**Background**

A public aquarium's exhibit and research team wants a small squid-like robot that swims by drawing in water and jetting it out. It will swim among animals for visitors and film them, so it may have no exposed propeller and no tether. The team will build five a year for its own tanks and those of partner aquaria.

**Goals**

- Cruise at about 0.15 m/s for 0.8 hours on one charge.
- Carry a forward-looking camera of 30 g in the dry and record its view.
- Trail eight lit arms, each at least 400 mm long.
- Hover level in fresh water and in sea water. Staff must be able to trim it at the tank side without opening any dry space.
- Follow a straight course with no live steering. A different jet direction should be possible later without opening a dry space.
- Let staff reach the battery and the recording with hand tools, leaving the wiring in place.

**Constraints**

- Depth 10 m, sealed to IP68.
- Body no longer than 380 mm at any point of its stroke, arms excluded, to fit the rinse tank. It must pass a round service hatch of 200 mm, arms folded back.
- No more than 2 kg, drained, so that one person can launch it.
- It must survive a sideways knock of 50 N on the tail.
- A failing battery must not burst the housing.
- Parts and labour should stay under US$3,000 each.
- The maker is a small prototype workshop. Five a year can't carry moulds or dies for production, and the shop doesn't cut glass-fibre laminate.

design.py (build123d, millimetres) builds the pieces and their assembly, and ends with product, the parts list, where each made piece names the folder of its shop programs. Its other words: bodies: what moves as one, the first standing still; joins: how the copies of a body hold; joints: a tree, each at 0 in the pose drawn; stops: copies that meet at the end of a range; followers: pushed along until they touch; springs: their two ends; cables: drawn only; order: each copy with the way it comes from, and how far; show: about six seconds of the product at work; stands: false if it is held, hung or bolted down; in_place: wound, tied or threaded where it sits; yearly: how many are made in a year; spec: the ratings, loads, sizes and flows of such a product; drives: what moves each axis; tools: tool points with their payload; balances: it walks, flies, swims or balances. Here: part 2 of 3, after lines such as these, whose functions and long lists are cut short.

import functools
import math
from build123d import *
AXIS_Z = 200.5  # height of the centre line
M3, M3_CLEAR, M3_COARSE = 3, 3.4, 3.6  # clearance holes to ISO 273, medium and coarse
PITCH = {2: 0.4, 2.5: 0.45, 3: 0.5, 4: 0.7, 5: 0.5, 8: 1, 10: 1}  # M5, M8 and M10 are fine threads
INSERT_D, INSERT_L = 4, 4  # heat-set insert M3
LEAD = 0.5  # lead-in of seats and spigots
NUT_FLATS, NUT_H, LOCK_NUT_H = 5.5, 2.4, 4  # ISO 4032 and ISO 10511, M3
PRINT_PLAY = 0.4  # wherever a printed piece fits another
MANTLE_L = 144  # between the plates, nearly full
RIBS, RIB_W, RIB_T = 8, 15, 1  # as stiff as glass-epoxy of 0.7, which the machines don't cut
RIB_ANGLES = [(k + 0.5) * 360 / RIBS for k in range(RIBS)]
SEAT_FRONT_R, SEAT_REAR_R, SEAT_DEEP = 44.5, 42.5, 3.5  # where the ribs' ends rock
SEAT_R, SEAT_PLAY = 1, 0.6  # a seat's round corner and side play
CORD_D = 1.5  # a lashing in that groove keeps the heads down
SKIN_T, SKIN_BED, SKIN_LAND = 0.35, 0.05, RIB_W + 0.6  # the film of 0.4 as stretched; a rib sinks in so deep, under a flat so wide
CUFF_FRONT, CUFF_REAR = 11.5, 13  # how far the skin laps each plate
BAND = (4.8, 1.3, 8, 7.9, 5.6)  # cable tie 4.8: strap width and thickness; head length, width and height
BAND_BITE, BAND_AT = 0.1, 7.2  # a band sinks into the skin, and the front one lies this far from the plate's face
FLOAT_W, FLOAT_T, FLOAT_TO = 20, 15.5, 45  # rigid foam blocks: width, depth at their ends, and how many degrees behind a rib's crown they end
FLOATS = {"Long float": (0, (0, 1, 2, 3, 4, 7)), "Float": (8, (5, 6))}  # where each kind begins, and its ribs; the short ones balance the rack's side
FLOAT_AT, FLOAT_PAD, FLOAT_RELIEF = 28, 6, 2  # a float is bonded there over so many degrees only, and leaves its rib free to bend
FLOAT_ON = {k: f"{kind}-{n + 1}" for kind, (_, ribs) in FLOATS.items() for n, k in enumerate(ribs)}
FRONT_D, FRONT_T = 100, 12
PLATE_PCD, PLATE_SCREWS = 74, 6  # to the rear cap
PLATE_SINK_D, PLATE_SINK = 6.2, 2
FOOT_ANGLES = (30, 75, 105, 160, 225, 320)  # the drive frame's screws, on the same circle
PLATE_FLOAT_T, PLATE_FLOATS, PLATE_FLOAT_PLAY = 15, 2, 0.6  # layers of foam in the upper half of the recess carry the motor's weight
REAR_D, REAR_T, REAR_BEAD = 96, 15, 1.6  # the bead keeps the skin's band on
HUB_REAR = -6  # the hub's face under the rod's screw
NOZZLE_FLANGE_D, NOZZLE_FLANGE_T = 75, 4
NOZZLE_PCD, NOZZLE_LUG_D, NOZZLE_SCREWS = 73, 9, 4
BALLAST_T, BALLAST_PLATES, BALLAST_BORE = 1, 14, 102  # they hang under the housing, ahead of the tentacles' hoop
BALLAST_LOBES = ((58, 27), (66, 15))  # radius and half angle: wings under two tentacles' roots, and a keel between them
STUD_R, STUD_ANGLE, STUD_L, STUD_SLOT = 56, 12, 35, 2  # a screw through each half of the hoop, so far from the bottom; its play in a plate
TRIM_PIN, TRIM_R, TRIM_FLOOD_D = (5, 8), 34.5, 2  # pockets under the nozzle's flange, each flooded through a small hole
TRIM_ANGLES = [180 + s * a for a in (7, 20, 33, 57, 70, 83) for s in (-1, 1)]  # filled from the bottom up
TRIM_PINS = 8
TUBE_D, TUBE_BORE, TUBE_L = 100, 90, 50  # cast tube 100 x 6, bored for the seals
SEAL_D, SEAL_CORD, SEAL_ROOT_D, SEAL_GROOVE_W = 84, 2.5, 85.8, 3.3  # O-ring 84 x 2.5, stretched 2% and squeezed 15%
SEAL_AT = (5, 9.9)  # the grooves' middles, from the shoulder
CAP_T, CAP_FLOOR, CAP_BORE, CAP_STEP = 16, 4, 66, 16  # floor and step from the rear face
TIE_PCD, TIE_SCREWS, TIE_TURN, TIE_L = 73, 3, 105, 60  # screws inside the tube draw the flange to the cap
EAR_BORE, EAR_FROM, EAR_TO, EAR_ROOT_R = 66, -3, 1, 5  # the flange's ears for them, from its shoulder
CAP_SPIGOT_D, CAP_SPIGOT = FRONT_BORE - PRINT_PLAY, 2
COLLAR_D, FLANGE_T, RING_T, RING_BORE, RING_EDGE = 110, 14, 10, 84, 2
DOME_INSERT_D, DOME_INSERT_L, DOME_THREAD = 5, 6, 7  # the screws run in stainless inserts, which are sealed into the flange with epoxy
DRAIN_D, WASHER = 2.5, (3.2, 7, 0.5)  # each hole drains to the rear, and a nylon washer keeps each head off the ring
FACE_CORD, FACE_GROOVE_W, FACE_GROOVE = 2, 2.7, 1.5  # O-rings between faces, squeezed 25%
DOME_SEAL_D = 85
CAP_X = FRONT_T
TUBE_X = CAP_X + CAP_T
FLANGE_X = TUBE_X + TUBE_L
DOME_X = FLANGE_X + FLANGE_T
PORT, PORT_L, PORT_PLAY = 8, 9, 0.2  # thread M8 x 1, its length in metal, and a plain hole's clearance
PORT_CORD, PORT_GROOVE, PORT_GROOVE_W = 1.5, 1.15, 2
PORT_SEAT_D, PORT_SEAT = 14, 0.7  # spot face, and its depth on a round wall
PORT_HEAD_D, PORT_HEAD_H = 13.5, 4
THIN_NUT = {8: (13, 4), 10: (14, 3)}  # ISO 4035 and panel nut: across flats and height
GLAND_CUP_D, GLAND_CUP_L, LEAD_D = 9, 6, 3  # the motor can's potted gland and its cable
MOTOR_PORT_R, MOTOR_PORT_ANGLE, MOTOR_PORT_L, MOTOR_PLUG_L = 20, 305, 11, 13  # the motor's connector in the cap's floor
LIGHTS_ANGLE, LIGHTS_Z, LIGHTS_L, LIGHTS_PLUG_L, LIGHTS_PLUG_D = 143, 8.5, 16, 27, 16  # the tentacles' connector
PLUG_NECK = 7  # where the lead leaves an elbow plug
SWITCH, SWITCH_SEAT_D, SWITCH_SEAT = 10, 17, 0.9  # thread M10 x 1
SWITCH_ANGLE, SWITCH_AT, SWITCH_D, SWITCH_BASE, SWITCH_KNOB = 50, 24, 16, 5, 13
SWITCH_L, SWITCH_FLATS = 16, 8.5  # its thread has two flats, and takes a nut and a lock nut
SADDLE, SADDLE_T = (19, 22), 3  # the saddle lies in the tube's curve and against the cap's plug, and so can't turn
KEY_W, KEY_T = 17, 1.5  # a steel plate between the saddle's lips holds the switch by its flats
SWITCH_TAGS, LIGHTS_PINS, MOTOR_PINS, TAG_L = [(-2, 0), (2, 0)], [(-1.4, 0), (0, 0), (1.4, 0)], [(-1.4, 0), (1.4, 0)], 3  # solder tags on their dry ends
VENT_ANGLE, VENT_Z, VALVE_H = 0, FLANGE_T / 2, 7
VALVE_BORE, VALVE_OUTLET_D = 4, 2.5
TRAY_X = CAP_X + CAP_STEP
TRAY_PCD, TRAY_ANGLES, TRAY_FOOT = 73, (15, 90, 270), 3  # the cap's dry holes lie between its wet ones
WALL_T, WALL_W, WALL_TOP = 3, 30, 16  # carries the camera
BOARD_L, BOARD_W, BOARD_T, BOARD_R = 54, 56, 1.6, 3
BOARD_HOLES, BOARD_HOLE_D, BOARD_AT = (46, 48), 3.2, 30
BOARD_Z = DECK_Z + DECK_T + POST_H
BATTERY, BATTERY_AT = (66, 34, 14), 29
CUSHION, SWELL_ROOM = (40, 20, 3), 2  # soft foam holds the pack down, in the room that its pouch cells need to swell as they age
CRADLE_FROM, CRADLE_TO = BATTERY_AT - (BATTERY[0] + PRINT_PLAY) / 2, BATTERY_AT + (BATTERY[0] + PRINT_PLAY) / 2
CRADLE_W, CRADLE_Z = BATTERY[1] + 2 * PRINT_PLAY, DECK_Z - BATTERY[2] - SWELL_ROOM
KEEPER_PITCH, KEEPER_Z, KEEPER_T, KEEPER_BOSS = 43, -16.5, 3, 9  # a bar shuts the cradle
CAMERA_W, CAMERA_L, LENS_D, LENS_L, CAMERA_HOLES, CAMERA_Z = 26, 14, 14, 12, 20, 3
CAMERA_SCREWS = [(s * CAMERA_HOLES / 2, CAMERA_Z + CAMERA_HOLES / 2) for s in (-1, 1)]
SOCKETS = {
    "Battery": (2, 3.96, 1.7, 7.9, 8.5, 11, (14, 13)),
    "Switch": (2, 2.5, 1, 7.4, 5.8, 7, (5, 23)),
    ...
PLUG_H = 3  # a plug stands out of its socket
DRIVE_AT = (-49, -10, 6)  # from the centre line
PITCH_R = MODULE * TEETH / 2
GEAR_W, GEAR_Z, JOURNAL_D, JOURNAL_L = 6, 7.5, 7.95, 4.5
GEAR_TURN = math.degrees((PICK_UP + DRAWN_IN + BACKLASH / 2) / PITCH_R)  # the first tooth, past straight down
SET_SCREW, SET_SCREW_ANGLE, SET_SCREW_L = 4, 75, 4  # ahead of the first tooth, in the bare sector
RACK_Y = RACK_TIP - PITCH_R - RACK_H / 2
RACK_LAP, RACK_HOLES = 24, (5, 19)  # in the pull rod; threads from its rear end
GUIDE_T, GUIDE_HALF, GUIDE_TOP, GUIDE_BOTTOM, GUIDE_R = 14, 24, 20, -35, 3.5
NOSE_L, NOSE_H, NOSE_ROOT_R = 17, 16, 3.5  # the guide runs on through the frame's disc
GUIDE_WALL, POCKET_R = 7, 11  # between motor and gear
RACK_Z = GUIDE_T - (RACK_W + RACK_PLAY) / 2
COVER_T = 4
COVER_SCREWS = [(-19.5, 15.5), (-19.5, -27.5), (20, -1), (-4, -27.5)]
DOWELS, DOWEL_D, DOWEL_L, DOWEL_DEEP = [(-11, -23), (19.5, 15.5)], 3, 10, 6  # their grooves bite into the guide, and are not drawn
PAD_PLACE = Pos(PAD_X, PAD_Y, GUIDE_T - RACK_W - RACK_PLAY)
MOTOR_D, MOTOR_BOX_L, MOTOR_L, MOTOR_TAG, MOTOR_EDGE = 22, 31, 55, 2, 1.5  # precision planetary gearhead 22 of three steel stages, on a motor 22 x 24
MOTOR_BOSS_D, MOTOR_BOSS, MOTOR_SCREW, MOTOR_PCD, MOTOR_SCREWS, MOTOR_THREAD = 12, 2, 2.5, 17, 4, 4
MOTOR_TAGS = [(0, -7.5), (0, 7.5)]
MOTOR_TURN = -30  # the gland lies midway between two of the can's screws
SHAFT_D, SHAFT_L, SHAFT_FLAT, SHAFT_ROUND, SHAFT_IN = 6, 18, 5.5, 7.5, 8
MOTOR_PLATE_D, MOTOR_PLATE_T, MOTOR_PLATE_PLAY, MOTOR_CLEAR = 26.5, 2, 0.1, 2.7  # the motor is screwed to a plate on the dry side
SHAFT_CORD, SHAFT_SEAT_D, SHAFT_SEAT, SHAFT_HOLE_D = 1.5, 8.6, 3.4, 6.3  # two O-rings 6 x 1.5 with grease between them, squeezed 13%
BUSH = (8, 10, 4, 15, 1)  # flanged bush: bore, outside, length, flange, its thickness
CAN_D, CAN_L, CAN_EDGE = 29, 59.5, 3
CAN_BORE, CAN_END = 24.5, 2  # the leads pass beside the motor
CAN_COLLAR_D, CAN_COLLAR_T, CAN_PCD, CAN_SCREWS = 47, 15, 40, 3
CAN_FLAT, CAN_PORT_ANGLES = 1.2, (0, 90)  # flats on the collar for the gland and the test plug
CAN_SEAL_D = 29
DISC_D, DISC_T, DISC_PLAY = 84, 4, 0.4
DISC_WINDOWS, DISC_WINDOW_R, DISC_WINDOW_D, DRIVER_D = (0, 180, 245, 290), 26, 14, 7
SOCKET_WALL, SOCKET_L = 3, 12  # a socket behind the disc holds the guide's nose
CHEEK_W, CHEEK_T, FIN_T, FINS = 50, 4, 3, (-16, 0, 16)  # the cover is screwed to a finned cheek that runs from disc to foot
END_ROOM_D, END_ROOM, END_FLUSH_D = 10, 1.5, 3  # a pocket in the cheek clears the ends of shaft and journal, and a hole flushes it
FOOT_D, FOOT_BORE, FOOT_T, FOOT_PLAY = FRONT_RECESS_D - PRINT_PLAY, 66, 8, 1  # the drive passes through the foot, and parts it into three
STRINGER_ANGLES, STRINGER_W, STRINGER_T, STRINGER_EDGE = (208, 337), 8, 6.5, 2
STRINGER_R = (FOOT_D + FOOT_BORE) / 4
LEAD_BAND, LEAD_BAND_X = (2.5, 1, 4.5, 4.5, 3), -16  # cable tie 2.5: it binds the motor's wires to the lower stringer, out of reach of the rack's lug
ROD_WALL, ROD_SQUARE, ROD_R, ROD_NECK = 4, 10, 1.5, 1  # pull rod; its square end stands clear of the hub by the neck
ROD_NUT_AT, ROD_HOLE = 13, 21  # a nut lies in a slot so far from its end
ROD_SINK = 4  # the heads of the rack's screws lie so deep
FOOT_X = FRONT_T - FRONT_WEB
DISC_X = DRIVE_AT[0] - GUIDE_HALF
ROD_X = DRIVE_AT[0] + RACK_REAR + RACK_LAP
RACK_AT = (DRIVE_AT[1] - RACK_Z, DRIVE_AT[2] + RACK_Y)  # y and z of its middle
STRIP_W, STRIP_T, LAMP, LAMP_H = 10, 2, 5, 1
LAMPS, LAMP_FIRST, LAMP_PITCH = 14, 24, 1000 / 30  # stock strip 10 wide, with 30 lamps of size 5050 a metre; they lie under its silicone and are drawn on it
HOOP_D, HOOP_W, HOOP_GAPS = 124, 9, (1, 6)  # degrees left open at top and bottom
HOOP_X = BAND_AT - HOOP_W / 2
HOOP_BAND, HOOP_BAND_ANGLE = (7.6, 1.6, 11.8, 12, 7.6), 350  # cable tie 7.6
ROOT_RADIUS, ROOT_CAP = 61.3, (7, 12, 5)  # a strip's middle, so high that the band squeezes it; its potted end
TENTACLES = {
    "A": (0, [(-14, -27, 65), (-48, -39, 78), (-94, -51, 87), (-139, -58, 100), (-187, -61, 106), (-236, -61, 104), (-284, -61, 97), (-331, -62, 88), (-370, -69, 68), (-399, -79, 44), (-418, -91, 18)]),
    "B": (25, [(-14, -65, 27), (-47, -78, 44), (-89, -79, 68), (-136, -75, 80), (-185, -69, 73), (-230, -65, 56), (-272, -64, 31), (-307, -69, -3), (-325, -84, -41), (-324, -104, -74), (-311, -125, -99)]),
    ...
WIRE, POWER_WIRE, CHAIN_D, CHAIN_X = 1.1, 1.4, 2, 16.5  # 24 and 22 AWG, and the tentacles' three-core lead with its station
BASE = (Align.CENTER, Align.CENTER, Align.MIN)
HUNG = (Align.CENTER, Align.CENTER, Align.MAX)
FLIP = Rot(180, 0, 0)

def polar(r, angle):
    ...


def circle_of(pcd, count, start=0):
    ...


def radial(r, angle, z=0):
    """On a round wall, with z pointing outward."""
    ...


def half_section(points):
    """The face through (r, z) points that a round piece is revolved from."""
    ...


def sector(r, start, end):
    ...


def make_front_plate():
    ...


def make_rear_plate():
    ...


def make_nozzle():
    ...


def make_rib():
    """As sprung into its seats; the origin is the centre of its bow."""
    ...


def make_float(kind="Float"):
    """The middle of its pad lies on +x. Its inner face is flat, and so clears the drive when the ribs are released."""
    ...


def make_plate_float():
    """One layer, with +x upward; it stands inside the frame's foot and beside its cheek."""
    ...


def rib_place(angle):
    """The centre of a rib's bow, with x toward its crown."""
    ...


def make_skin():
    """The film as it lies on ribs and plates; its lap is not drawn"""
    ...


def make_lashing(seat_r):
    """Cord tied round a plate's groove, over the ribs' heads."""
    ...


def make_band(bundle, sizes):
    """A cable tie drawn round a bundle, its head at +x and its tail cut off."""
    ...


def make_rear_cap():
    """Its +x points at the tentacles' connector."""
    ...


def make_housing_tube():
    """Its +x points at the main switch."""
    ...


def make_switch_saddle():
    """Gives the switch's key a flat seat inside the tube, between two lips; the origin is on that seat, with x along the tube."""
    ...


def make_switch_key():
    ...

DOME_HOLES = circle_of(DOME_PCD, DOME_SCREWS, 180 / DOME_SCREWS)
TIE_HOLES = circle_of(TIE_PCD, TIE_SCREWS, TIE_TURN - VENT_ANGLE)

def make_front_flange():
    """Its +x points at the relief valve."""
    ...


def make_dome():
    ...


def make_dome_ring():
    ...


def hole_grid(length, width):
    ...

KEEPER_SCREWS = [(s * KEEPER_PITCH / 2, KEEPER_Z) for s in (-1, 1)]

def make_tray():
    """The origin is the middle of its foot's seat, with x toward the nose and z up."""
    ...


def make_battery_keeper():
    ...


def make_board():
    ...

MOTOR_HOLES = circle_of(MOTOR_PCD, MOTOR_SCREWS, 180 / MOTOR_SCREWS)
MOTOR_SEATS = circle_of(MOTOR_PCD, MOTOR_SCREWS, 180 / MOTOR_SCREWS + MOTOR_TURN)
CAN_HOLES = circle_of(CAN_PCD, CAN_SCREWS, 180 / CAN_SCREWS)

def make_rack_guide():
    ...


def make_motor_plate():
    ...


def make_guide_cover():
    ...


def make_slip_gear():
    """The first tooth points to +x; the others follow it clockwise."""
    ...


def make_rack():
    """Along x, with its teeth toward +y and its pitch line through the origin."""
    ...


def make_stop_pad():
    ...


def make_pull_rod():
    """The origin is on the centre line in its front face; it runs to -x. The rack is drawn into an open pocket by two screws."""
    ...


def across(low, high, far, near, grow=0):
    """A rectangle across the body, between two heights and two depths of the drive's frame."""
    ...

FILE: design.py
def make_drive_frame():
    """The origin is on the centre line, level with the front plate's rear face."""
    face, screws = GUIDE_T + COVER_T, [polar(PLATE_PCD / 2, a) for a in FOOT_ANGLES]
    nose = (RACK_Y - (NOSE_H + DISC_PLAY) / 2, RACK_Y + (NOSE_H + DISC_PLAY) / 2, -DISC_PLAY, face)
    with BuildPart() as frame:
        with BuildSketch(Plane.XY.offset(DISC_X)):
            Circle(DISC_D / 2)
            with Locations(*screws):
                Circle(DRIVER_D / 2, mode=Mode.SUBTRACT)
            with Locations(*[polar(DISC_WINDOW_R, a) for a in DISC_WINDOWS]):
                Circle(DISC_WINDOW_D / 2, mode=Mode.SUBTRACT)
        extrude(amount=-DISC_T)
        with BuildSketch(Plane.XY.offset(DISC_X - DISC_T)) as socket:
            add(across(*nose, SOCKET_WALL))
            fillet(socket.vertices(), 1.5 * SOCKET_WALL)
        extrude(amount=-SOCKET_L)
        extrude(Pos(0, 0, DISC_X) * across(*nose), amount=-DISC_T - SOCKET_L, mode=Mode.SUBTRACT)
        with BuildSketch(Plane.XZ.offset(DRIVE_AT[1] - face)):  # a lead-in that clears the guide's inside corners
            with Locations((RACK_AT[1], DISC_X)):
                Trapezoid(NOSE_H + 2 * NOSE_ROOT_R, NOSE_ROOT_R, 45, rotation=180, align=(Align.CENTER, Align.MIN))
        extrude(amount=face + DISC_PLAY, mode=Mode.SUBTRACT)
        with BuildSketch(Plane.XY.offset(FOOT_X)):
            Circle(FOOT_D / 2)
            Circle(FOOT_BORE / 2, mode=Mode.SUBTRACT)
            add(across(GUIDE_BOTTOM - FOOT_PLAY, GUIDE_TOP + FOOT_PLAY, -FOOT_PLAY, face), mode=Mode.SUBTRACT)
            add(across(-FOOT_D, FOOT_D, GUIDE_T, face), mode=Mode.SUBTRACT)
            add(across(-CAN_D / 2, CAN_D / 2, -CAN_L, -CAN_COLLAR_T, FOOT_PLAY), mode=Mode.SUBTRACT)
            with Locations(*screws):
                Circle(M3_COARSE / 2, mode=Mode.SUBTRACT)
        extrude(amount=-FOOT_T)
        with BuildSketch(Plane.XY.offset(DISC_X)):  # fins, cheek and stringers
            with Locations(*[(at, face - DRIVE_AT[1]) for at in FINS]):
                Rectangle(FIN_T, FOOT_D / 2, align=(Align.CENTER, Align.MIN))
            Circle(FOOT_D / 2 - LEAD, mode=Mode.INTERSECT)
            with Locations((0, face - DRIVE_AT[1])):
                Rectangle(CHEEK_W, CHEEK_T, align=(Align.CENTER, Align.MIN))
            with Locations(*[Rot(0, 0, a) * Pos(STRINGER_R, 0) for a in STRINGER_ANGLES]):
                RectangleRounded(STRINGER_T, STRINGER_W, STRINGER_EDGE)
        extrude(amount=FOOT_X - FOOT_T - DISC_X)
        with Locations(*[Pos(DRIVE_AT[2] + y, face + CHEEK_T - DRIVE_AT[1], DRIVE_AT[0] + x) * Rot(-90, 0, 0) for x, y in COVER_SCREWS]):
            Hole(M3_CLEAR / 2, CHEEK_T)
        with Locations(Pos(DRIVE_AT[2], face - DRIVE_AT[1], DRIVE_AT[0]) * Rot(90, 0, 0)):
            CounterBoreHole(END_FLUSH_D / 2, END_ROOM_D / 2, END_ROOM)
    return frame.part


def make_lead_band():
    """A cable tie drawn round a stringer and the wires on its inner face; the origin is the stringer's middle, with +x outward."""
    width, thick, head_l, head_w, head_h = LEAD_BAND
    with BuildPart() as band:
        with BuildSketch():
            with Locations((-WIRE / 2, 0)):
                RectangleRounded(STRINGER_T + WIRE + 2 * thick, STRINGER_W + 2 * thick, STRINGER_EDGE + thick)
                RectangleRounded(STRINGER_T + WIRE, STRINGER_W, STRINGER_EDGE, mode=Mode.SUBTRACT)
        extrude(amount=width / 2, both=True)
        with Locations((-WIRE / 2, -STRINGER_W / 2)):
            Box(head_l, head_h + thick, head_w, align=(Align.CENTER, Align.MAX, Align.CENTER))
    return band.part


def make_motor_can():
    """Its +x points at the gland."""
    collar, r = CAN_COLLAR_D / 2, CAN_D / 2
    outside = [(collar - LEAD, 0), (collar, -LEAD), (collar, -CAN_COLLAR_T), (r, -CAN_COLLAR_T), (r, -CAN_L), (0, -CAN_L)]
    inside = [(0, CAN_END - CAN_L), (CAN_BORE / 2, CAN_END - CAN_L), (CAN_BORE / 2, 0)]
    with BuildPart() as can:
        revolve(half_section(outside + inside))
        fillet(can.faces().sort_by(Axis.Z)[0].edges(), CAN_EDGE)
        with Locations(*CAN_HOLES):
            Hole(M3_CLEAR / 2)
        with Locations(*[radial(collar - CAN_FLAT, a, -CAN_COLLAR_T / 2) for a in CAN_PORT_ANGLES]):
            Box(2 * CAN_COLLAR_T, CAN_COLLAR_D, 2 * CAN_FLAT, align=BASE, mode=Mode.SUBTRACT)
            Cylinder(PORT / 2, CAN_COLLAR_T, align=HUNG, mode=Mode.SUBTRACT)
    return can.part


# The tentacles and the ballast


def make_tentacle_hoop():
    """One half of the ring; it rides on the skin's front band."""
    bore, r, band_r, half = FRONT_D / 2 + SKIN_T, HOOP_D / 2, FRONT_D / 2 + SKIN_T + BAND[1], BAND[0] / 2 + 0.2
    with BuildPart() as hoop:
        section = half_section([(bore, -HOOP_W / 2), (r, -HOOP_W / 2), (r, HOOP_W / 2), (bore, HOOP_W / 2), (bore, half), (band_r, half), (band_r, -half), (bore, -half)])
        revolve(section.rotate(Axis.Z, HOOP_GAPS[0]), revolution_arc=180 - sum(HOOP_GAPS))
        with Locations(*[radial(ROOT_RADIUS - STRIP_T / 2, a) for a in RIB_ANGLES[: RIBS // 2]]):
            Box(2 * HOOP_W, STRIP_W + PRINT_PLAY, 2 * STRIP_T, align=BASE, mode=Mode.SUBTRACT)
        with Locations(polar(STUD_R, 180 - STUD_ANGLE)):
            Hole(M3_CLEAR / 2)
    return hoop.part


def make_ballast_plate():
    """The origin is on the centre line, with +x downward."""
    with BuildPart() as plate:
        with BuildSketch() as outline:
            for r, half in BALLAST_LOBES:
                add(sector(r, -half, half))
            Circle(BALLAST_BORE / 2, mode=Mode.SUBTRACT)
            fillet(outline.vertices(), 1.5)
            with Locations(*[polar(STUD_R, s * STUD_ANGLE) for s in (-1, 1)]):
                SlotCenterToCenter(STUD_SLOT, M3_CLEAR, rotation=90, mode=Mode.SUBTRACT)
        extrude(amount=BALLAST_T)
    return plate.part


def root_angle(key):
    return RIB_ANGLES[list(TENTACLES).index(key)]


@functools.cache
def strip_planes(key, spots):
    """Cross sections of a strip, x across it, y toward its lit face: at so many even steps, or at a tuple of distances."""
    twist, points = TENTACLES[key]
    up, side = polar(1, root_angle(key))
    face = Vector(0, -side, up)
    path = Edge.make_spline([Vector(HOOP_X, 0, 0) + face * ROOT_RADIUS, *map(Vector, points)], tangents=[Vector(-1, 0, 0), Vector(points[-1]) - Vector(points[-2])])
    shares = [k / spots for k in range(spots + 1)] if isinstance(spots, int) else [s / path.length for s in spots]
    planes, done = [], 0
    for share in shares:
        while done < share:  # the strip carries its face along without turning about itself
            done = min(done + 0.002, share)
            ahead = path % done
            face = (face - ahead * face.dot(ahead)).normalized()
        ahead = path % share
        lit = face.rotate(Axis((0, 0, 0), ahead), twist * math.sin(min(4 * share, 1) * math.pi / 2) ** 2)
        planes.append(Plane(path @ share, lit.cross(ahead), ahead))
    return planes


def make_tentacle(key):
    planes = strip_planes(key, 60)
    with BuildPart() as strip:
        for plane in planes:
            with BuildSketch(plane):
                Rectangle(STRIP_W, STRIP_T)
        loft()
        with BuildSketch(planes[0]):
            Rectangle(STRIP_W, STRIP_T)
        extrude(amount=-HOOP_W)
        with BuildSketch(planes[0].offset(-HOOP_W)):
            RectangleRounded(*ROOT_CAP[1:], 1.5)
        extrude(amount=-ROOT_CAP[0])
    return strip.part


def lamp_places(key):
    return [Location(plane) * Pos(0, STRIP_T / 2, 0) * Rot(-90, 0, 0) for plane in strip_planes(key, tuple(LAMP_FIRST + k * LAMP_PITCH for k in range(LAMPS)))]


# Bought parts


def make_lamp():
    with BuildPart() as lamp:
        Box(LAMP, LAMP, LAMP_H, align=BASE)
    return lamp.part


def make_screw(d, length, head_d, head_h, key, button=False):
    with BuildPart() as screw:
        if button:
            with BuildSketch(Plane.XZ):
                with BuildLine():
                    Polyline((0.2 * head_d, head_h), (0, head_h), (0, 0), (head_d / 2, 0), (head_d / 2, 0.15 * head_h))
                    RadiusArc((head_d / 2, 0.15 * head_h), (0.2 * head_d, head_h), -head_d / 2)
                make_face()
            revolve()
        else:
            Cylinder(head_d / 2, head_h, align=BASE)
        Cylinder(d / 2, length, align=HUNG)
        chamfer(screw.faces().sort_by(Axis.Z)[0].edges(), 0.12 * d)
        with BuildSketch(Plane.XY.offset(head_h)):
            RegularPolygon(key / 2, 6, major_radius=False)
        extrude(amount=-0.55 * head_h, mode=Mode.SUBTRACT)
    return screw.part


def make_set_screw():
    with BuildPart() as screw:
        Cylinder(SET_SCREW / 2, SET_SCREW_L, align=HUNG)
        chamfer(screw.faces().sort_by(Axis.Z)[0].edges(), 0.12 * SET_SCREW)
        with BuildSketch():
            RegularPolygon(SET_SCREW / 4, 6, major_radius=False)
        extrude(amount=-1.5, mode=Mode.SUBTRACT)
    return screw.part


def make_thin_nut(d):
    flats, height = THIN_NUT[d]
    with BuildPart() as nut:
        with BuildSketch():
            RegularPolygon(flats / 2, 6, major_radius=False)
        extrude(amount=height)
        revolve(half_section([(d / 2, 0), (flats / 2, 0), (flats, height / 2), (flats / 2, height), (d / 2, height)]), mode=Mode.INTERSECT)
    return nut.part


def make_nut(lock=False):
    """M3; a lock nut has a collar with a nylon ring."""
    with BuildPart() as nut:
        with BuildSketch():
            RegularPolygon(NUT_FLATS / 2, 6, major_radius=False)
        extrude(amount=NUT_H)
        revolve(half_section([(0, 0), (NUT_FLATS / 2, 0), (NUT_FLATS / 2 + NUT_H / 2, NUT_H / 2), (NUT_FLATS / 2, NUT_H), (0, NUT_H)]), mode=Mode.INTERSECT)
        if lock:
            Cylinder(NUT_FLATS / 2 - 0.15, LOCK_NUT_H, align=BASE)
            chamfer(nut.faces().sort_by(Axis.Z)[-1].edges(), 0.4)
        Hole(M3 / 2)
    return nut.part


def make_insert():
    with BuildPart() as insert:
        Cylinder(INSERT_D / 2, INSERT_L, align=HUNG)
        Hole(M3 / 2)
    return insert.part


def make_dome_insert():
    """Threaded inside and out."""
    with BuildPart() as insert:
        Cylinder(DOME_INSERT_D / 2, DOME_INSERT_L, align=HUNG)
        chamfer(insert.faces().sort_by(Axis.Z)[0].edges(), 0.3)
        Hole(M3 / 2)
    return insert.part


def make_washer():
    bore, outside, thick = WASHER
    with BuildPart() as washer:
        Cylinder(outside / 2, thick, align=BASE)
        Hole(bore / 2)
    return washer.part


def make_pin(d, length):
    with BuildPart() as pin:
        Cylinder(d / 2, length, align=BASE)
        chamfer(pin.edges().filter_by(GeomType.CIRCLE), d / 10)
    return pin.part


def make_o_ring(bore, cord):
    with BuildPart() as ring:
        Torus((bore + cord) / 2, cord / 2)
    return ring.part


def make_gearmotor():
    """Its face lies on z = 0, with the gearbox and the motor's can below."""
    with BuildPart() as motor:
        Cylinder(MOTOR_D / 2, MOTOR_L, align=HUNG)
        fillet(motor.faces().sort_by(Axis.Z)[0].edges(), MOTOR_EDGE)
        with BuildSketch(Plane.XY.offset(-MOTOR_BOX_L)):  # the seam between gearbox and motor
            Circle(MOTOR_D / 2)
            Circle(MOTOR_D / 2 - 0.4, mode=Mode.SUBTRACT)
        extrude(amount=0.5, mode=Mode.SUBTRACT)
        with Locations((0, 0, -MOTOR_L)):
            Cylinder(3, 1, align=HUNG)
            with Locations(*MOTOR_TAGS):
                Box(2, 0.5, MOTOR_TAG, align=HUNG)
        Cylinder(MOTOR_BOSS_D / 2 - 0.02, MOTOR_BOSS, align=BASE)
        Hole(SHAFT_D / 2 + 0.02, SHAFT_IN)
        with Locations(*MOTOR_HOLES):
            Hole(MOTOR_SCREW / 2, MOTOR_THREAD)
    return motor.part


def make_motor_shaft():
    """Its flat faces +x."""
    with BuildPart() as shaft:
        with Locations((0, 0, -SHAFT_IN)):
            Cylinder(SHAFT_D / 2 - 0.01, SHAFT_IN + SHAFT_L, align=BASE)
        chamfer(shaft.faces().sort_by(Axis.Z)[-1].edges(), 0.3)
        with Locations((SHAFT_FLAT, 0, SHAFT_ROUND)):
            Box(SHAFT_D, SHAFT_D, SHAFT_L, align=BASE, mode=Mode.SUBTRACT)
    return shaft.part


def make_bush():
    bore, outside, length, flange, thick = BUSH
    with BuildPart() as bush:
        Cylinder(outside / 2, length - thick, align=HUNG)
        chamfer(bush.faces().sort_by(Axis.Z)[0].edges(), 0.45)
        Cylinder(flange / 2, thick, align=BASE)
        Hole(bore / 2)
    return bush.part


def port_body(thread, length, head_d, head_h):
    """What the sealed fittings share: a thread down from z = 0, and a head with an O-ring's groove in its underside."""
    with BuildPart() as body:
        Cylinder(head_d / 2, head_h, align=BASE)
        chamfer(body.faces().sort_by(Axis.Z)[-1].edges(), 0.8)
        Cylinder(thread / 2 + PORT_GROOVE_W, PORT_GROOVE, align=BASE, mode=Mode.SUBTRACT)
        with Locations((0, 0, PORT_GROOVE)):
            Cylinder(thread / 2, length + PORT_GROOVE, align=HUNG)
        chamfer(body.faces().sort_by(Axis.Z)[0].edges(), LEAD)
    return body.part


def make_gland():
    with BuildPart() as gland:
        add(port_body(PORT, PORT_L, PORT_HEAD_D, PORT_HEAD_H))
        Cylinder(GLAND_CUP_D / 2 - 1, PORT_HEAD_H + GLAND_CUP_L, align=BASE)
        with BuildSketch(Plane.XY.offset(PORT_HEAD_H)):
            RegularPolygon(GLAND_CUP_D / 2, 6, major_radius=False)
        extrude(amount=GLAND_CUP_L / 2)
        Hole(LEAD_D / 2)
    return gland.part


def make_vent_plug():
    with BuildPart() as plug:
        add(port_body(PORT, PORT_L, PORT_HEAD_D, PORT_HEAD_H + 1))
        with BuildSketch(Plane.XY.offset(PORT_HEAD_H + 1)):
            RegularPolygon(2, 6, major_radius=False)
        extrude(amount=-3, mode=Mode.SUBTRACT)
    return plug.part


def make_relief_valve():
    """Its poppet and spring lie between the inlet and the four outlets, and are not drawn"""
    with BuildPart() as valve:
        add(port_body(PORT, PORT_L, PORT_HEAD_D, VALVE_H))
        Cylinder(VALVE_BORE / 2, PORT_L, align=HUNG, mode=Mode.SUBTRACT)
        with Locations(*[radial(PORT_HEAD_D / 2, 45 + 90 * k, VALVE_H / 2) for k in range(4)]):
            Hole(VALVE_OUTLET_D / 2, PORT_HEAD_D / 4)
        with BuildSketch(Plane.XY.offset(VALVE_H)):
            RegularPolygon(2, 6, major_radius=False)
        extrude(amount=-3, mode=Mode.SUBTRACT)
    return valve.part


def make_socket(length, pins):
    with BuildPart() as socket:
        add(port_body(PORT, length, PORT_HEAD_D, PORT_HEAD_H))
        Cylinder(PORT / 2, 2 * PORT_HEAD_H, align=BASE)
        with Locations(*[(x, y, -length) for x, y in pins]):
            Cylinder(0.5, TAG_L, align=HUNG)
    return socket.part


def make_elbow_plug(length, end_d):
    """Moulded onto its lead, which leaves toward -y."""
    with BuildPart() as plug:
        Cone(PORT_HEAD_D / 2 - 1.5, end_d / 2, length, align=BASE)
        fillet(plug.faces().sort_by(Axis.Z)[-1].edges(), 1.5)
        Cylinder(PORT / 2, PORT_HEAD_H, align=BASE, mode=Mode.SUBTRACT)
        with Locations(Pos(0, 0, 2 * PORT_HEAD_H) * Rot(90, 0, 0)):
            Cylinder(CHAIN_D, PLUG_NECK, align=BASE)
    return plug.part


def make_switch_body():
    with BuildPart() as body:
        add(port_body(SWITCH, SWITCH_L, SWITCH_D, SWITCH_BASE))
        with Locations(*[(0, s * (SWITCH_FLATS + SWITCH) / 2, -SWITCH_BASE) for s in (-1, 1)]):
            Box(SWITCH, SWITCH, SWITCH_L, align=HUNG, mode=Mode.SUBTRACT)
        with Locations((0, 0, -SWITCH_L)):
            with Locations(*SWITCH_TAGS):
                Box(0.5, 2, TAG_L, align=HUNG)
    return body.part


def make_switch_knob():
    with BuildPart() as knob:
        Cylinder(SWITCH_D / 2 + 1, SWITCH_KNOB, align=BASE)
        fillet(knob.faces().sort_by(Axis.Z)[-1].edges(), 3)
        with PolarLocations(SWITCH_D / 2 + 2.2, 8):
            Cylinder(2, SWITCH_KNOB, align=BASE, mode=Mode.SUBTRACT)
    return knob.part


def make_connector(name):
    """A socket with its plug in it; pin 1 stands at the origin."""
    pins, pitch, drill, length, width, height, _ = SOCKETS[name]
    with BuildPart() as connector:
        with Locations(((pins - 1) * pitch / 2, -0.5)):
            Box(length, width, height, align=BASE)
            Box(length - 1.6, width - 1.6, height + PLUG_H, align=BASE)
            with Locations((0, width / 2 - 0.4, height)):
                Box(1.5, 0.8, PLUG_H, align=BASE)  # the key
        with Locations(*[(k * pitch, 0) for k in range(pins)]):
            Cylinder(drill / 2 - 0.1, 3.2, align=HUNG)
    return connector.part


def make_battery():
    with BuildPart() as battery:
        Box(*BATTERY, align=HUNG)
        fillet(battery.edges().filter_by(Axis.X), 2)
    return battery.part


def make_battery_cushion():
    with BuildPart() as cushion:
        Box(*CUSHION, align=BASE)
    return cushion.part


def make_camera():
    """Its back lies on z = 0."""
    with BuildPart() as camera:
        Box(CAMERA_W, CAMERA_W, CAMERA_L, align=BASE)
        fillet(camera.edges().filter_by(Axis.Z), 2)
        Cylinder(LENS_D / 2, CAMERA_L + LENS_L, align=BASE)
        with Locations((0, 0, CAMERA_L + LENS_L)):
            Cone(LENS_D / 2 - 3, LENS_D / 2 - 1, 1.5, align=HUNG, mode=Mode.SUBTRACT)
        with Locations(*[(CAMERA_HOLES / 2, y) for y, _ in CAMERA_SCREWS]):
            Hole(1, 4)
    return camera.part


# Places

BODY = Pos(0, 0, AXIS_Z)


def station(x, angle=0):
    """On the centre line, with z toward the nose and x at that angle from the top."""
    return BODY * Location(Plane((x, 0, 0), (0, 0, 1), (1, 0, 0))) * Rot(0, 0, angle)


def bow(angle):
    return station(0) * rib_place(angle)


def float_places(kind):
    return [bow(RIB_ANGLES[k]) * Rot(0, FLOAT_AT, 0) * Rot(-90, 0, 0) * Pos(0, 0, -FLOAT_W / 2) for k in FLOATS[kind][1]]


DRIVE = BODY * Pos(DRIVE_AT) * Location(Plane.XZ)
TRAY = BODY * Pos(TRAY_X, 0, 0)
PACK = TRAY * Pos(BATTERY_AT, 0, CRADLE_Z + BATTERY[2])
BOARD = TRAY * Pos(BOARD_AT, 0, BOARD_Z)
REAR = station(-MANTLE_L)
GEAR = DRIVE * Rot(0, 0, GEAR_TURN - 90)
MOTOR_PORT = station(CAP_X - CAP_SPIGOT, MOTOR_PORT_ANGLE) * Pos(MOTOR_PORT_R, 0, 0) * FLIP
MOTOR = DRIVE * Rot(0, 0, MOTOR_TURN)
CAN_GLAND, CAN_VENT = (MOTOR * radial(CAN_COLLAR_D / 2 - CAN_FLAT, a, -CAN_COLLAR_T / 2) for a in CAN_PORT_ANGLES)
LIGHTS = station(CAP_X + LIGHTS_Z) * radial(TUBE_D / 2 - PORT_SEAT, LIGHTS_ANGLE)
VENT = station(FLANGE_X + VENT_Z) * radial(COLLAR_D / 2 - PORT_SEAT, VENT_ANGLE)
SWITCH_PLACE = station(TUBE_X + SWITCH_AT) * radial(TUBE_D / 2 - SWITCH_SEAT, SWITCH_ANGLE)
SADDLE_PLACE = station(TUBE_X + SWITCH_AT) * radial(TUBE_BORE / 2 - SADDLE_T, SWITCH_ANGLE)
FOOT_HOLES = [station(FOOT_X, a) * Pos(PLATE_PCD / 2, 0, 0) * FLIP for a in FOOT_ANGLES]
NOZZLE_HOLES = [REAR * Pos(x, y, -REAR_T) * FLIP for x, y in circle_of(NOZZLE_PCD, NOZZLE_SCREWS, 45)]
CRADLE_MOUTH = station(TRAY_X + CRADLE_TO)
KEEPER_HOLES = [CRADLE_MOUTH * Pos(z, y, 0) for y, z in KEEPER_SCREWS]
POSTS = [BOARD * Pos(x, y, 0) for x, y in hole_grid(*BOARD_HOLES)]
MOTOR_PLUG = MOTOR_PORT * Rot(0, 0, 180)
STRINGER = station(LEAD_BAND_X, STRINGER_ANGLES[0]) * Pos(STRINGER_R, 0, 0)
DOME_SEATS = [station(DOME_X, VENT_ANGLE) * Pos(x, y, 0) for x, y in DOME_HOLES]
STUDS = [station(HOOP_X, 180 + s * STUD_ANGLE) * Pos(STUD_R, 0, 0) for s in (-1, 1)]
BALLAST_X = HOOP_X + HOOP_W + NUT_H

if __name__ == "__main__":
    block, long_block, layer, ballast = make_float(), make_float("Long float"), make_plate_float(), make_ballast_plate()
    rib, hoop, lamp, insert, dome_insert, washer = make_rib(), make_tentacle_hoop(), make_lamp(), make_insert(), make_dome_insert(), make_washer()
    dowel, trim_pin, nut, lock_nut, panel_nut = make_pin(DOWEL_D, DOWEL_L), make_pin(*TRIM_PIN), make_nut(), make_nut(lock=True), make_thin_nut(SWITCH)
    short, middle, longer, longest, stud = (make_screw(M3, length, 5.7, 1.65, 2, True) for length in (8, 12, 20, 25, STUD_L))
    dome_screw, tie_screw = (make_screw(M3, length, 5.5, 3, 2.5) for length in (16, TIE_L))
    motor_screw, camera_screw = make_screw(MOTOR_SCREW, 5, 4.5, 2.5, 2), make_screw(2, 6, 3.8, 2, 1.5)
    tube_seal, port_seal, shaft_seal = make_o_ring(SEAL_ROOT_D, SEAL_CORD), make_o_ring(PORT, PORT_CORD), make_o_ring(SHAFT_D, SHAFT_CORD)
    on_seat = Pos(0, 0, PORT_GROOVE / 2)
    assembly = Compound(children=[
        station(0) * make_front_plate(),  # Front plate-1
        station(CAP_X, LIGHTS_ANGLE) * make_rear_cap(),  # Rear cap-1
        *[station(FOOT_X + PLATE_SINK) * Pos(x, y, 0) * FLIP * middle for x, y in circle_of(PLATE_PCD, PLATE_SCREWS)],  # Plate screw
        *[station(FOOT_X - (k + 1) * PLATE_FLOAT_T) * layer for k in range(PLATE_FLOATS)],  # Plate float
        station(TUBE_X, SWITCH_ANGLE) * make_housing_tube(),  # Housing tube-1

        *[station(x) * tube_seal for x in [TUBE_X + at for at in SEAL_AT] + [FLANGE_X - at for at in SEAL_AT]],  # Tube O-ring
        station(FLANGE_X, VENT_ANGLE) * make_front_flange(),  # Front flange-1
        *[station(FLANGE_X + EAR_TO, VENT_ANGLE) * Pos(x, y, 0) * tie_screw for x, y in TIE_HOLES],  # Tie screw
        station(DOME_X - FACE_GROOVE / 2) * make_o_ring(DOME_SEAL_D, FACE_CORD),  # Dome O-ring-1
        station(DOME_X) * make_dome(),  # Dome-1
        station(DOME_X, VENT_ANGLE) * make_dome_ring(),  # Dome ring-1
        *[place * dome_insert for place in DOME_SEATS],  # Dome insert
        *[place * Pos(0, 0, RING_T) * washer for place in DOME_SEATS],  # Dome washer
        *[place * Pos(0, 0, RING_T + WASHER[2]) * dome_screw for place in DOME_SEATS],  # Dome screw
        VENT * make_relief_valve(),  # Relief valve-1
        CAN_VENT * make_vent_plug(),  # Vent plug-1
        MOTOR_PORT * make_socket(MOTOR_PORT_L, MOTOR_PINS),  # Motor socket-1
        MOTOR_PLUG * Pos(0, 0, PORT_HEAD_H) * make_elbow_plug(MOTOR_PLUG_L, PORT_HEAD_D - 2),  # Motor plug-1
        MOTOR_PORT * Pos(0, 0, -CAP_SPIGOT - CAP_FLOOR) * FLIP * make_thin_nut(PORT),  # Socket nut-1
        LIGHTS * make_socket(LIGHTS_L, LIGHTS_PINS),  # Lights socket-1
        LIGHTS * Pos(0, 0, PORT_HEAD_H) * make_elbow_plug(LIGHTS_PLUG_L, LIGHTS_PLUG_D),  # Lights plug-1
        *[place * on_seat * port_seal for place in (MOTOR_PORT, LIGHTS, VENT, CAN_GLAND, CAN_VENT)],  # Port O-ring
        SWITCH_PLACE * make_switch_body(),  # Main switch-1
        SWITCH_PLACE * Pos(0, 0, SWITCH_BASE) * make_switch_knob(),  # Main switch knob-1
        SWITCH_PLACE * on_seat * make_o_ring(SWITCH, PORT_CORD),  # Switch O-ring-1
        SADDLE_PLACE * make_switch_saddle(),  # Switch saddle-1
        SADDLE_PLACE * FLIP * make_switch_key(),  # Switch key-1
        *[SADDLE_PLACE * FLIP * Pos(0, 0, KEY_T + k * THIN_NUT[SWITCH][1]) * panel_nut for k in range(2)],  # Switch nut
        TRAY * make_tray(),  # Tray-1
        *[station(TRAY_X + TRAY_FOOT, a) * Pos(TRAY_PCD / 2, 0, 0) * middle for a in TRAY_ANGLES],  # Tray screw
        *[place * insert for place in POSTS + KEEPER_HOLES],  # Tray insert
        BOARD * make_board(),  # Control board-1
        *[place * Pos(0, 0, BOARD_T) * short for place in POSTS],  # Board screw
        BOARD * Pos(*SOCKETS["Battery"][-1], BOARD_T) * make_connector("Battery"),  # Battery connector-1
        BOARD * Pos(*SOCKETS["Switch"][-1], BOARD_T) * make_connector("Switch"),  # Switch connector-1
        BOARD * Pos(*SOCKETS["Motor"][-1], BOARD_T) * make_connector("Motor"),  # Motor connector-1
        BOARD * Pos(*SOCKETS["Lights"][-1], BOARD_T) * make_connector("Lights"),  # Lights connector-1
        BOARD * Pos(*SOCKETS["Camera"][-1], BOARD_T) * make_connector("Camera"),  # Camera connector-1
        PACK * make_battery(),  # Battery-1
        PACK * make_battery_cushion(),  # Battery cushion-1
        CRADLE_MOUTH * Pos(KEEPER_Z, 0, 0) * make_battery_keeper(),  # Battery keeper-1
        *[place * Pos(0, 0, KEEPER_T) * short for place in KEEPER_HOLES],  # Keeper screw
        CRADLE_MOUTH * Pos(CAMERA_Z, 0, 0) * make_camera(),  # Camera-1
        *[CRADLE_MOUTH * Pos(z, y, -WALL_T) * FLIP * camera_screw for y, z in CAMERA_SCREWS],  # Camera screw
        station(0) * make_drive_frame(),  # Drive frame-1
        *[place * insert for place in FOOT_HOLES],  # Frame insert
        *[place * Pos(0, 0, FOOT_T) * middle for place in FOOT_HOLES],  # Frame screw, thread lock
        STRINGER * make_lead_band(),  # Lead band-1
        DRIVE * make_rack_guide(),  # Rack guide-1
        *[DRIVE * Pos(x, y, GUIDE_T - DOWEL_DEEP) * dowel for x, y in DOWELS],  # Dowel
        DRIVE * Pos(0, 0, GUIDE_T) * make_guide_cover(),  # Guide cover-1
        *[DRIVE * Pos(x, y, GUIDE_T + COVER_T + CHEEK_T) * longer for x, y in COVER_SCREWS],  # Cover screw
        DRIVE * Pos(0, 0, GUIDE_T + BUSH[4]) * FLIP * make_bush(),  # Outer bush-1
        *[DRIVE * Pos(0, 0, GUIDE_WALL - SHAFT_SEAT * (0.75 - k / 2)) * shaft_seal for k in range(2)],  # Shaft O-ring
        MOTOR * make_motor_plate(),  # Motor plate-1
        MOTOR * make_gearmotor(),  # Gear motor-1
        GEAR * Rot(0, 0, SET_SCREW_ANGLE) * make_motor_shaft(),  # Motor shaft-1
        *[DRIVE * Pos(x, y, MOTOR_PLATE_T) * motor_screw for x, y in MOTOR_SEATS],  # Motor screw, thread lock
        DRIVE * Pos(0, 0, FACE_GROOVE / 2) * make_o_ring(CAN_SEAL_D, FACE_CORD),  # Can O-ring-1
        MOTOR * make_motor_can(),  # Motor can-1
        CAN_GLAND * make_gland(),  # Can gland-1
        *[MOTOR * Pos(x, y, -CAN_COLLAR_T) * FLIP * longest for x, y in CAN_HOLES],  # Can screw
        GEAR * Pos(0, 0, GEAR_Z) * make_slip_gear(),  # Slip gear-1
        GEAR * radial(SHAFT_FLAT - SHAFT_D / 2 + SET_SCREW_L, SET_SCREW_ANGLE, GEAR_Z + GEAR_W / 2) * make_set_screw(),  # Set screw, thread lock-1
        DRIVE * Pos(0, -PITCH_R, RACK_Z) * make_rack(),  # Rack-1
        DRIVE * PAD_PLACE * make_stop_pad(),  # Stop pad-1
        BODY * Pos(ROD_X, 0, 0) * make_pull_rod(),  # Pull rod-1
        *[BODY * Pos(ROD_X - RACK_LAP + x, ROD_SQUARE / 2 - ROD_SINK, RACK_AT[1]) * Rot(-90, 0, 0) * longest for x in RACK_HOLES],  # Rack screw, thread lock
        REAR * Pos(0, 0, ROD_NUT_AT) * nut,  # Rod nut-1
        REAR * Pos(0, 0, HUB_REAR) * FLIP * longest,  # Hub screw, thread lock-1
        REAR * make_rear_plate(),  # Rear plate-1
        *[place * insert for place in NOZZLE_HOLES],  # Nozzle insert
        *[REAR * Pos(*polar(TRIM_R, a), -REAR_T) * trim_pin for a in TRIM_ANGLES[:TRIM_PINS]],  # Trim pin
        REAR * Pos(0, 0, -REAR_T) * make_nozzle(),  # Nozzle-1
        *[place * Pos(0, 0, NOZZLE_FLANGE_T) * short for place in NOZZLE_HOLES],  # Nozzle screw
        *[bow(a) * rib for a in RIB_ANGLES],  # Rib
        *[place * block for place in float_places("Float")],  # Float
        *[place * long_block for place in float_places("Long float")],  # Long float
        station(SEAT_DEEP + SEAT_R - CORD_D / 2) * make_lashing(SEAT_FRONT_R),  # Front lashing-1
        station(CORD_D / 2 - MANTLE_L - SEAT_DEEP - SEAT_R) * make_lashing(SEAT_REAR_R),  # Rear lashing-1
        station(0) * make_skin(),  # Skin-1
        station(BAND_AT, 180) * make_band(FRONT_D + 2 * (SKIN_T - BAND_BITE), BAND),  # Front skin band-1
        station(-MANTLE_L - CUFF_REAR + BAND[3] / 2, 225) * make_band(REAR_D + 2 * (SKIN_T - BAND_BITE), BAND),  # Rear skin band-1
        *[station(BAND_AT) * turn * hoop for turn in (Rot(0, 0, 0), FLIP)],  # Tentacle hoop
        *[place * FLIP * stud for place in STUDS],  # Ballast screw
        *[place * Pos(0, 0, HOOP_W) * nut for place in STUDS],  # Ballast nut
        *[station(BALLAST_X + k * BALLAST_T, 180) * ballast for k in range(BALLAST_PLATES)],  # Ballast plate
        *[place * Pos(0, 0, HOOP_W + NUT_H + BALLAST_PLATES * BALLAST_T) * lock_nut for place in STUDS],  # Ballast lock nut
        station(BAND_AT, HOOP_BAND_ANGLE) * make_band(HOOP_D, HOOP_BAND),  # Tentacle band-1
        BODY * make_tentacle("A"),  # Tentacle A-1
        BODY * make_tentacle("B"),  # Tentacle B-1
        BODY * make_tentacle("C"),  # Tentacle C-1
        BODY * make_tentacle("D"),  # Tentacle D-1
        BODY * make_tentacle("E"),  # Tentacle E-1
        BODY * make_tentacle("F"),  # Tentacle F-1
        BODY * make_tentacle("G"),  # Tentacle G-1
        BODY * make_tentacle("H"),  # Tentacle H-1
        *[BODY * place * lamp for key in TENTACLES for place in lamp_places(key)],  # Tentacle LED
    ])


def spot(place, x=0, y=0, z=0):
    return [round(v, 2) for v in (place * Pos(x, y, z)).position]


def copies(name, *numbers):
    return [f"{name}-{k}" for k in numbers]


def every(name, count):
    return copies(name, *range(1, count + 1))


def lamps_of(key):
    first = list(TENTACLES).index(key) * LAMPS + 1
    return copies("Tentacle LED", *range(first, first + LAMPS))


def made(folder, material, finish, **more):
    return {"folder": folder, "material": material, "finish": finish, **more}


def bought(name, material, finish, grams, **more):
    return {"bought": name, "material": material, "finish": finish, "grams": grams, **more}


def stainless(name):
    return {"bought": name, "material": "stainless steel 316", "finish": "stainless steel"}


def nitrile(bore, cord):
    return {"bought": f"ORING {bore:g}x{cord:g}", "material": "rubber NBR", "finish": "black rubber"}


def thread(male, d, length, x=0, y=0):
    return {"male": male, "d": d, "pitch": PITCH[d], "from": [x, y, 0], "to": [x, y, -length]}


def outward(angle):
    up, side = polar(1, angle)
    return [0, round(-side, 4), round(up, 4)]


def put(names, way, travel):
    return {"put": [names] if isinstance(names, str) else names, "from": way, "travel": travel}


def heading(place, x, y, z):
    return [round(v, 4) for v in (Location((0, 0, 0), place.orientation) * Pos(x, y, z)).position]


def via(place, point, way):
    """A point of a cable and its heading there, both given in that place's frame."""
    return ["hull", spot(place, *point), heading(place, *way)]


def plug(name, pin):
    """Where a wire leaves its plug on the board."""
    _, pitch, *_, height, (x, y) = SOCKETS[name]
    return via(BOARD, (x + pin * pitch, y - 0.5, BOARD_T + height + PLUG_H), UP)


def wire(d, colour, *through):
    return {"d": d, "finish": f"{colour} plastic", "through": list(through)}


def battery_wire(pin, colour):
    end, y = TRAY_X + BATTERY_AT + BATTERY[0] / 2, 18 + 2 * pin
    return wire(POWER_WIRE, colour, plug("Battery", pin), via(BODY, (86, y, 20 - pin), FORE), via(BODY, (101, y, -6), DOWN), via(BODY, (end, y - 9, CRADLE_Z + 3), AFT))


def switch_wire(pin):
    return wire(POWER_WIRE, "red", plug("Switch", pin), via(BODY, (60 + 3 * pin, 10, 18), NEAR), via(SWITCH_PLACE, (*SWITCH_TAGS[1 - pin], -SWITCH_L - TAG_L), UP))


def motor_wire(side):
    """From the elbow plug round a loop of slack that is tied to the lower stringer, through the can's gland and along the motor to its tag."""
    y, bend, tip, floor = 0.6 * side, 3.5, PORT_HEAD_H + GLAND_CUP_L, -MOTOR_L - MOTOR_TAG + 0.2
    gap, port = (MOTOR_D + CAN_BORE) / 4, -CAN_COLLAR_T / 2
    loop = [via(BODY, (x, across + y, z), way) for x, across, z, way in ((-14, 25, -4, AFT), (-25, 21, -18, DOWN), (-9, 4, -22, NEAR))]
    loop[2:2] = [via(STRINGER, (-(STRINGER_T + WIRE) / 2, y, s * LEAD_BAND[0] / 2), UP) for s in (-1, 1)]
    return wire(WIRE, "black", via(MOTOR_PLUG, (y, -PLUG_NECK, 3 * PORT_HEAD_H), NEAR), *loop, via(CAN_GLAND, (0, y, tip), DOWN), via(CAN_GLAND, (0, y, 2 - PORT_L), DOWN),
                via(MOTOR, (gap, y, port - bend), DOWN), via(MOTOR, (gap, y, floor + bend), DOWN), via(MOTOR, (gap - bend, y, floor), AFT),
                via(MOTOR, (0.5, side * (MOTOR_TAGS[1][1] - 0.3), floor), (0, side, 0)))


def motor_pigtail(pin, tag, colour):
    """Long enough to be plugged with the tray drawn out; its slack is laid in the cap's hollow."""
    d = 1.5 * tag
    loop = [via(BODY, point, way) for point, way in (((36, 2 - d, 24 + d), AFT), ((21, -10 - d, 16), DOWN), ((28 + d, -4, 4 + d), FAR), ((33 + d, 9, 8), FAR))]
    return wire(WIRE, colour, plug("Motor", pin), *loop, via(MOTOR_PORT, (*MOTOR_PINS[tag], -MOTOR_PORT_L - TAG_L), UP))


def lights_pigtail(pin, colour):
    """As long as the motor's; it passes behind the deck."""
    x, d = CAP_X + LIGHTS_Z - LIGHTS_PINS[pin][0], 1.4 * pin
    loop = [via(BODY, point, way) for point, way in (((38, -19, 16 + d), AFT), ((x + 3, -19, 16 + d), AFT), ((x, -23, 4), DOWN), ((x, -19, -10), DOWN), ((x, -15, -17), DOWN))]
    return wire(WIRE, colour, plug("Lights", pin), *loop, via(LIGHTS, (*LIGHTS_PINS[pin], -LIGHTS_L - TAG_L), UP))


def camera_wire(pin, colour):
    return wire(WIRE, colour, plug("Camera", pin), via(BODY, (77 + 2 * pin, -8, 11), (0, 1, -0.2)), via(BODY, (TRAY_X + CRADLE_TO, 1 - 2 * pin, CAMERA_Z), FORE))


def root_side(angle, side, x=CHAIN_X):
    """Where the lead meets a tentacle's potted end."""
    return via(station(x, angle), (ROOT_RADIUS, side * ROOT_CAP[1] / 2, 0), NEAR)


def root_link(k):
    """From one tentacle to the next; at the bottom it passes between hoop and ballast."""
    x = BALLAST_X - NUT_H / 2 if k % RIBS == RIBS // 2 else CHAIN_X
    return wire(CHAIN_D, "black", root_side(RIB_ANGLES[k], -1, x), root_side(RIB_ANGLES[k - 1], 1, x))


FORE, AFT, NEAR, FAR, UP, DOWN = [1, 0, 0], [-1, 0, 0], [0, -1, 0], [0, 1, 0], [0, 0, 1], [0, 0, -1]
PALE, WHITE, ANODISED = "#dcd9c6 plastic", "white plastic", "black anodised"
GEARMOTOR = "brushed DC planetary gear motor 22 mm, precision steel gearhead, 231:1, 6 V, 35 rpm, 1.1 N m, 1.5 N m peak, with suppression capacitor"
STRIP = "addressable RGB LED strip 5 V 4.2 W at full white, 30 LEDs a metre, potted in silicone, IP68"
MAIN_SWITCH = "sealed rotary bulkhead switch M10 x 1 with two flats, 24 V 5 A, IP68"
CONNECTOR = "underwater bulkhead connector M8 x 1, {} poles, 3 A, with elbow plug"

product = {
    "name": "Squid-like pulsed-jet swimming underwater robot",
    "yearly": 5,
    "pieces": {
        "Front plate": made("front_plate", "PA12", PALE),
        "Rear plate": made("rear_plate", "PA12", PALE),
        "Nozzle": made("nozzle", "PA12", "black plastic"),
        "Rib": made("rib", "phenolic laminate", "#c4c47c plastic", flexible=True),
        "Float": made("float", "foam", "black foam"),
        "Long float": made("long_float", "foam", "black foam"),
        "Plate float": made("plate_float", "foam", "white foam"),
        "Ballast plate": made("ballast_plate", "stainless steel 316", "stainless steel"),
        "Tentacle hoop": made("tentacle_hoop", "PA12", WHITE),
        "Rear cap": made("rear_cap", "acetal (POM)", PALE),
        "Housing tube": made("housing_tube", "acrylic", "clear"),
        "Front flange": made("front_flange", "aluminium 6061-T6", ANODISED),
        "Dome": made("dome", "acrylic", "clear"),
        "Dome ring": made("dome_ring", "aluminium 6061-T6", ANODISED),
        "Switch saddle": made("switch_saddle", "PA12", "black plastic"),
        "Switch key": made("switch_key", "stainless steel 316", "stainless steel"),
        "Tray": made("tray", "PA12", "black plastic"),
        "Battery keeper": made("battery_keeper", "PA12", "black plastic"),
        "Control board": made("control_board", "FR4", "green"),
        "Drive frame": made("drive_frame", "PA12", WHITE),
        "Rack guide": made("rack_guide", "acetal (POM)", WHITE),
        "Guide cover": made("guide_cover", "acetal (POM)", WHITE),
        "Motor can": made("motor_can", "acetal (POM)", WHITE),
        "Motor plate": made("motor_plate", "aluminium 6061-T6", "aluminium"),
        "Slip gear": made("slip_gear", "phosphor bronze", "bronze"),
        "Rack": made("rack", "stainless steel 316", "stainless steel"),
        "Stop pad": made("stop_pad", "rubber EPDM", "black rubber"),
        "Pull rod": made("pull_rod", "PA12", WHITE),
        "Gear motor": bought(GEARMOTOR, "steel", "nickel", 100, threads=[thread(False, MOTOR_SCREW, MOTOR_THREAD, *at) for at in MOTOR_HOLES]),
        "Motor shaft": bought(GEARMOTOR, "stainless steel", "stainless steel", 5.5),
        "Outer bush": bought("flanged plain bush 8 x 10 x 4, flange 15, plastic", "plastic", "dark grey plastic", 0.3),
        "Battery": bought("lithium polymer pack 2S 7.4 V 1.5 Ah, with protection board, thermistor and balance lead", "lithium polymer", "black plastic", 72),
        "Battery cushion": bought("self-adhesive open-cell polyurethane foam tape 3 x 20, 40 off the roll", "foam", "black foam", 0.1),
        "Camera": bought("wide-angle camera with card recorder, 5 V 1.5 W", "plastic", "black plastic", 20, threads=[{**thread(False, 2, -4, CAMERA_HOLES / 2, y)} for y, _ in CAMERA_SCREWS]),
        "Battery connector": bought("JST VH socket and plug, 2 poles, 10 A", "nylon", "red plastic", 1.2),
        "Switch connector": bought("JST XH socket and plug, 2 poles, 3 A", "nylon", WHITE, 0.5),
        "Motor connector": bought("JST XH socket and plug, 4 poles, 3 A each", "nylon", WHITE, 0.8),
        "Lights connector": bought("JST XH socket and plug, 3 poles, 3 A", "nylon", WHITE, 0.7),
        "Camera connector": bought("JST PH socket and plug, 2 poles, 2 A", "nylon", WHITE, 0.3),
        "Main switch": bought(MAIN_SWITCH, "anodised aluminium", "#a3123a paint", 5, threads=[thread(True, SWITCH, SWITCH_L)]),
        "Main switch knob": bought(MAIN_SWITCH, "acetal", "black plastic", 4),
        "Lights socket": bought(CONNECTOR.format(3), "stainless steel 316", "stainless steel", 11, threads=[thread(True, PORT, LIGHTS_L)]),
        "Lights plug": bought(CONNECTOR.format(3), "rubber", "black rubber", 5),
        "Motor socket": bought(CONNECTOR.format(2), "stainless steel 316", "stainless steel", 9, threads=[thread(True, PORT, MOTOR_PORT_L)]),
        "Motor plug": bought(CONNECTOR.format(2), "rubber", "black rubber", 1.5),
        "Can gland": bought("potted cable penetrator M8 x 1, cable 3 mm", "anodised aluminium", ANODISED, 3, threads=[thread(True, PORT, PORT_L)]),
        "Vent plug": bought("vent plug M8 x 1 with vacuum check valve and cap", "anodised aluminium", ANODISED, 3, threads=[thread(True, PORT, PORT_L)]),
        "Relief valve": bought("pressure relief valve M8 x 1 for underwater housings, opens at 0.35 bar, bore 4, with vacuum test port", "anodised aluminium", ANODISED, 4, threads=[thread(True, PORT, PORT_L)]),
        "Tube O-ring": nitrile(SEAL_D, SEAL_CORD),
        "Shaft O-ring": nitrile(SHAFT_D, SHAFT_CORD),
        "Dome O-ring": nitrile(DOME_SEAL_D, FACE_CORD),
        "Can O-ring": nitrile(CAN_SEAL_D, FACE_CORD),
        "Port O-ring": nitrile(PORT, PORT_CORD),
        "Switch O-ring": nitrile(SWITCH, PORT_CORD),
        **{f"{end} lashing": bought("braided polyester cord 1.5 mm, 400 N", "polyester", "natural white nylon", 0.6, flexible=True) for end in ("Front", "Rear")},
        "Skin": bought("clear self-adhesive acrylic elastomer film 0.4 x 200, 320 off the roll", "rubber", "clear", 26, flexible=True),
        "Front skin band": bought("cable tie 4.8 x 370, nylon, 220 N", "pa66", "natural white nylon", 2.4, flexible=True),
        "Rear skin band": bought("cable tie 4.8 x 370, nylon, 220 N", "pa66", "natural white nylon", 2.4, flexible=True),
        "Lead band": bought("cable tie 2.5 x 100, nylon, 80 N", "pa66", "natural white nylon", 0.2, flexible=True),
        "Tentacle band": bought("cable tie 7.6 x 450, nylon, 540 N", "pa66", "natural white nylon", 6.5, flexible=True),
        **{f"Tentacle {key}": bought(STRIP, "silicone", "#5546b8 rubber", 11.5, flexible=True) for key in TENTACLES},
        "Tentacle LED": bought(STRIP, "plastic", "#f3b4ff plastic", 0.05),
        **{name: stainless("ISO7380 M3x8") for name in ("Board screw", "Keeper screw", "Nozzle screw")},
        **{name: stainless("ISO7380 M3x12") for name in ("Plate screw", "Tray screw", "Frame screw, thread lock")},
        **{name: stainless("ISO7380 M3x25") for name in ("Can screw", "Rack screw, thread lock", "Hub screw, thread lock")},
        "Cover screw": stainless("ISO7380 M3x20"),
        "Dome screw": stainless("ISO4762 M3x16"),
        "Tie screw": stainless(f"ISO4762 M3x{TIE_L}"),
        "Dome insert": bought("solid threaded insert M3, outside M5 x 0.5, 6 long", "stainless steel 316", "stainless steel", 0.55, threads=[thread(True, DOME_INSERT_D, DOME_INSERT_L), thread(False, M3, DOME_INSERT_L)]),
        "Dome washer": {"bought": "NYLON M3", "material": "nylon", "finish": "black plastic"},
        "Ballast screw": stainless(f"ISO7380 M3x{STUD_L}"),
        "Trim pin": stainless("ISO2338 {}x{}".format(*TRIM_PIN)),
        "Motor screw, thread lock": stainless("ISO4762 M2.5x5"),
        "Camera screw": stainless("ISO4762 M2x6"),
        **{name: stainless("ISO4032 M3") for name in ("Rod nut", "Ballast nut")},
        "Ballast lock nut": stainless("ISO10511 M3"),
        "Socket nut": stainless("ISO4035 M8x1"),
        "Switch nut": bought("thin panel nut M10x1, hexagon 14, 3 thick, brass", "brass", "nickel", 2.5, threads=[thread(False, SWITCH, -THIN_NUT[SWITCH][1])]),
        "Set screw, thread lock": stainless(f"ISO4026 M{SET_SCREW}x{SET_SCREW_L}"),
        "Dowel": bought("grooved pin 3 x 10, half-length taper grooves, ISO 8745", "stainless steel 316", "stainless steel", 0.55),
        **{f"{name} insert": stainless("INSERT M3x4") for name in ("Tray", "Frame", "Nozzle")},
    },
    # Ribs and skin span from hull to tail, and are listed with the tail
    "bodies": {
        "hull": ["Front plate-1"],
        "gear": ["Motor shaft-1", "Slip gear-1", "Set screw, thread lock-1"],
        "tail": ["Rack-1", "Pull rod-1", *every("Rack screw, thread lock", 2), "Rod nut-1", "Hub screw, thread lock-1", "Rear plate-1", "Rear lashing-1", "Skin-1", "Rear skin band-1",
                 "Nozzle-1", *every("Nozzle insert", NOZZLE_SCREWS), *every("Nozzle screw", NOZZLE_SCREWS), *every("Trim pin", TRIM_PINS), *every("Rib", RIBS), *FLOAT_ON.values()],
    },
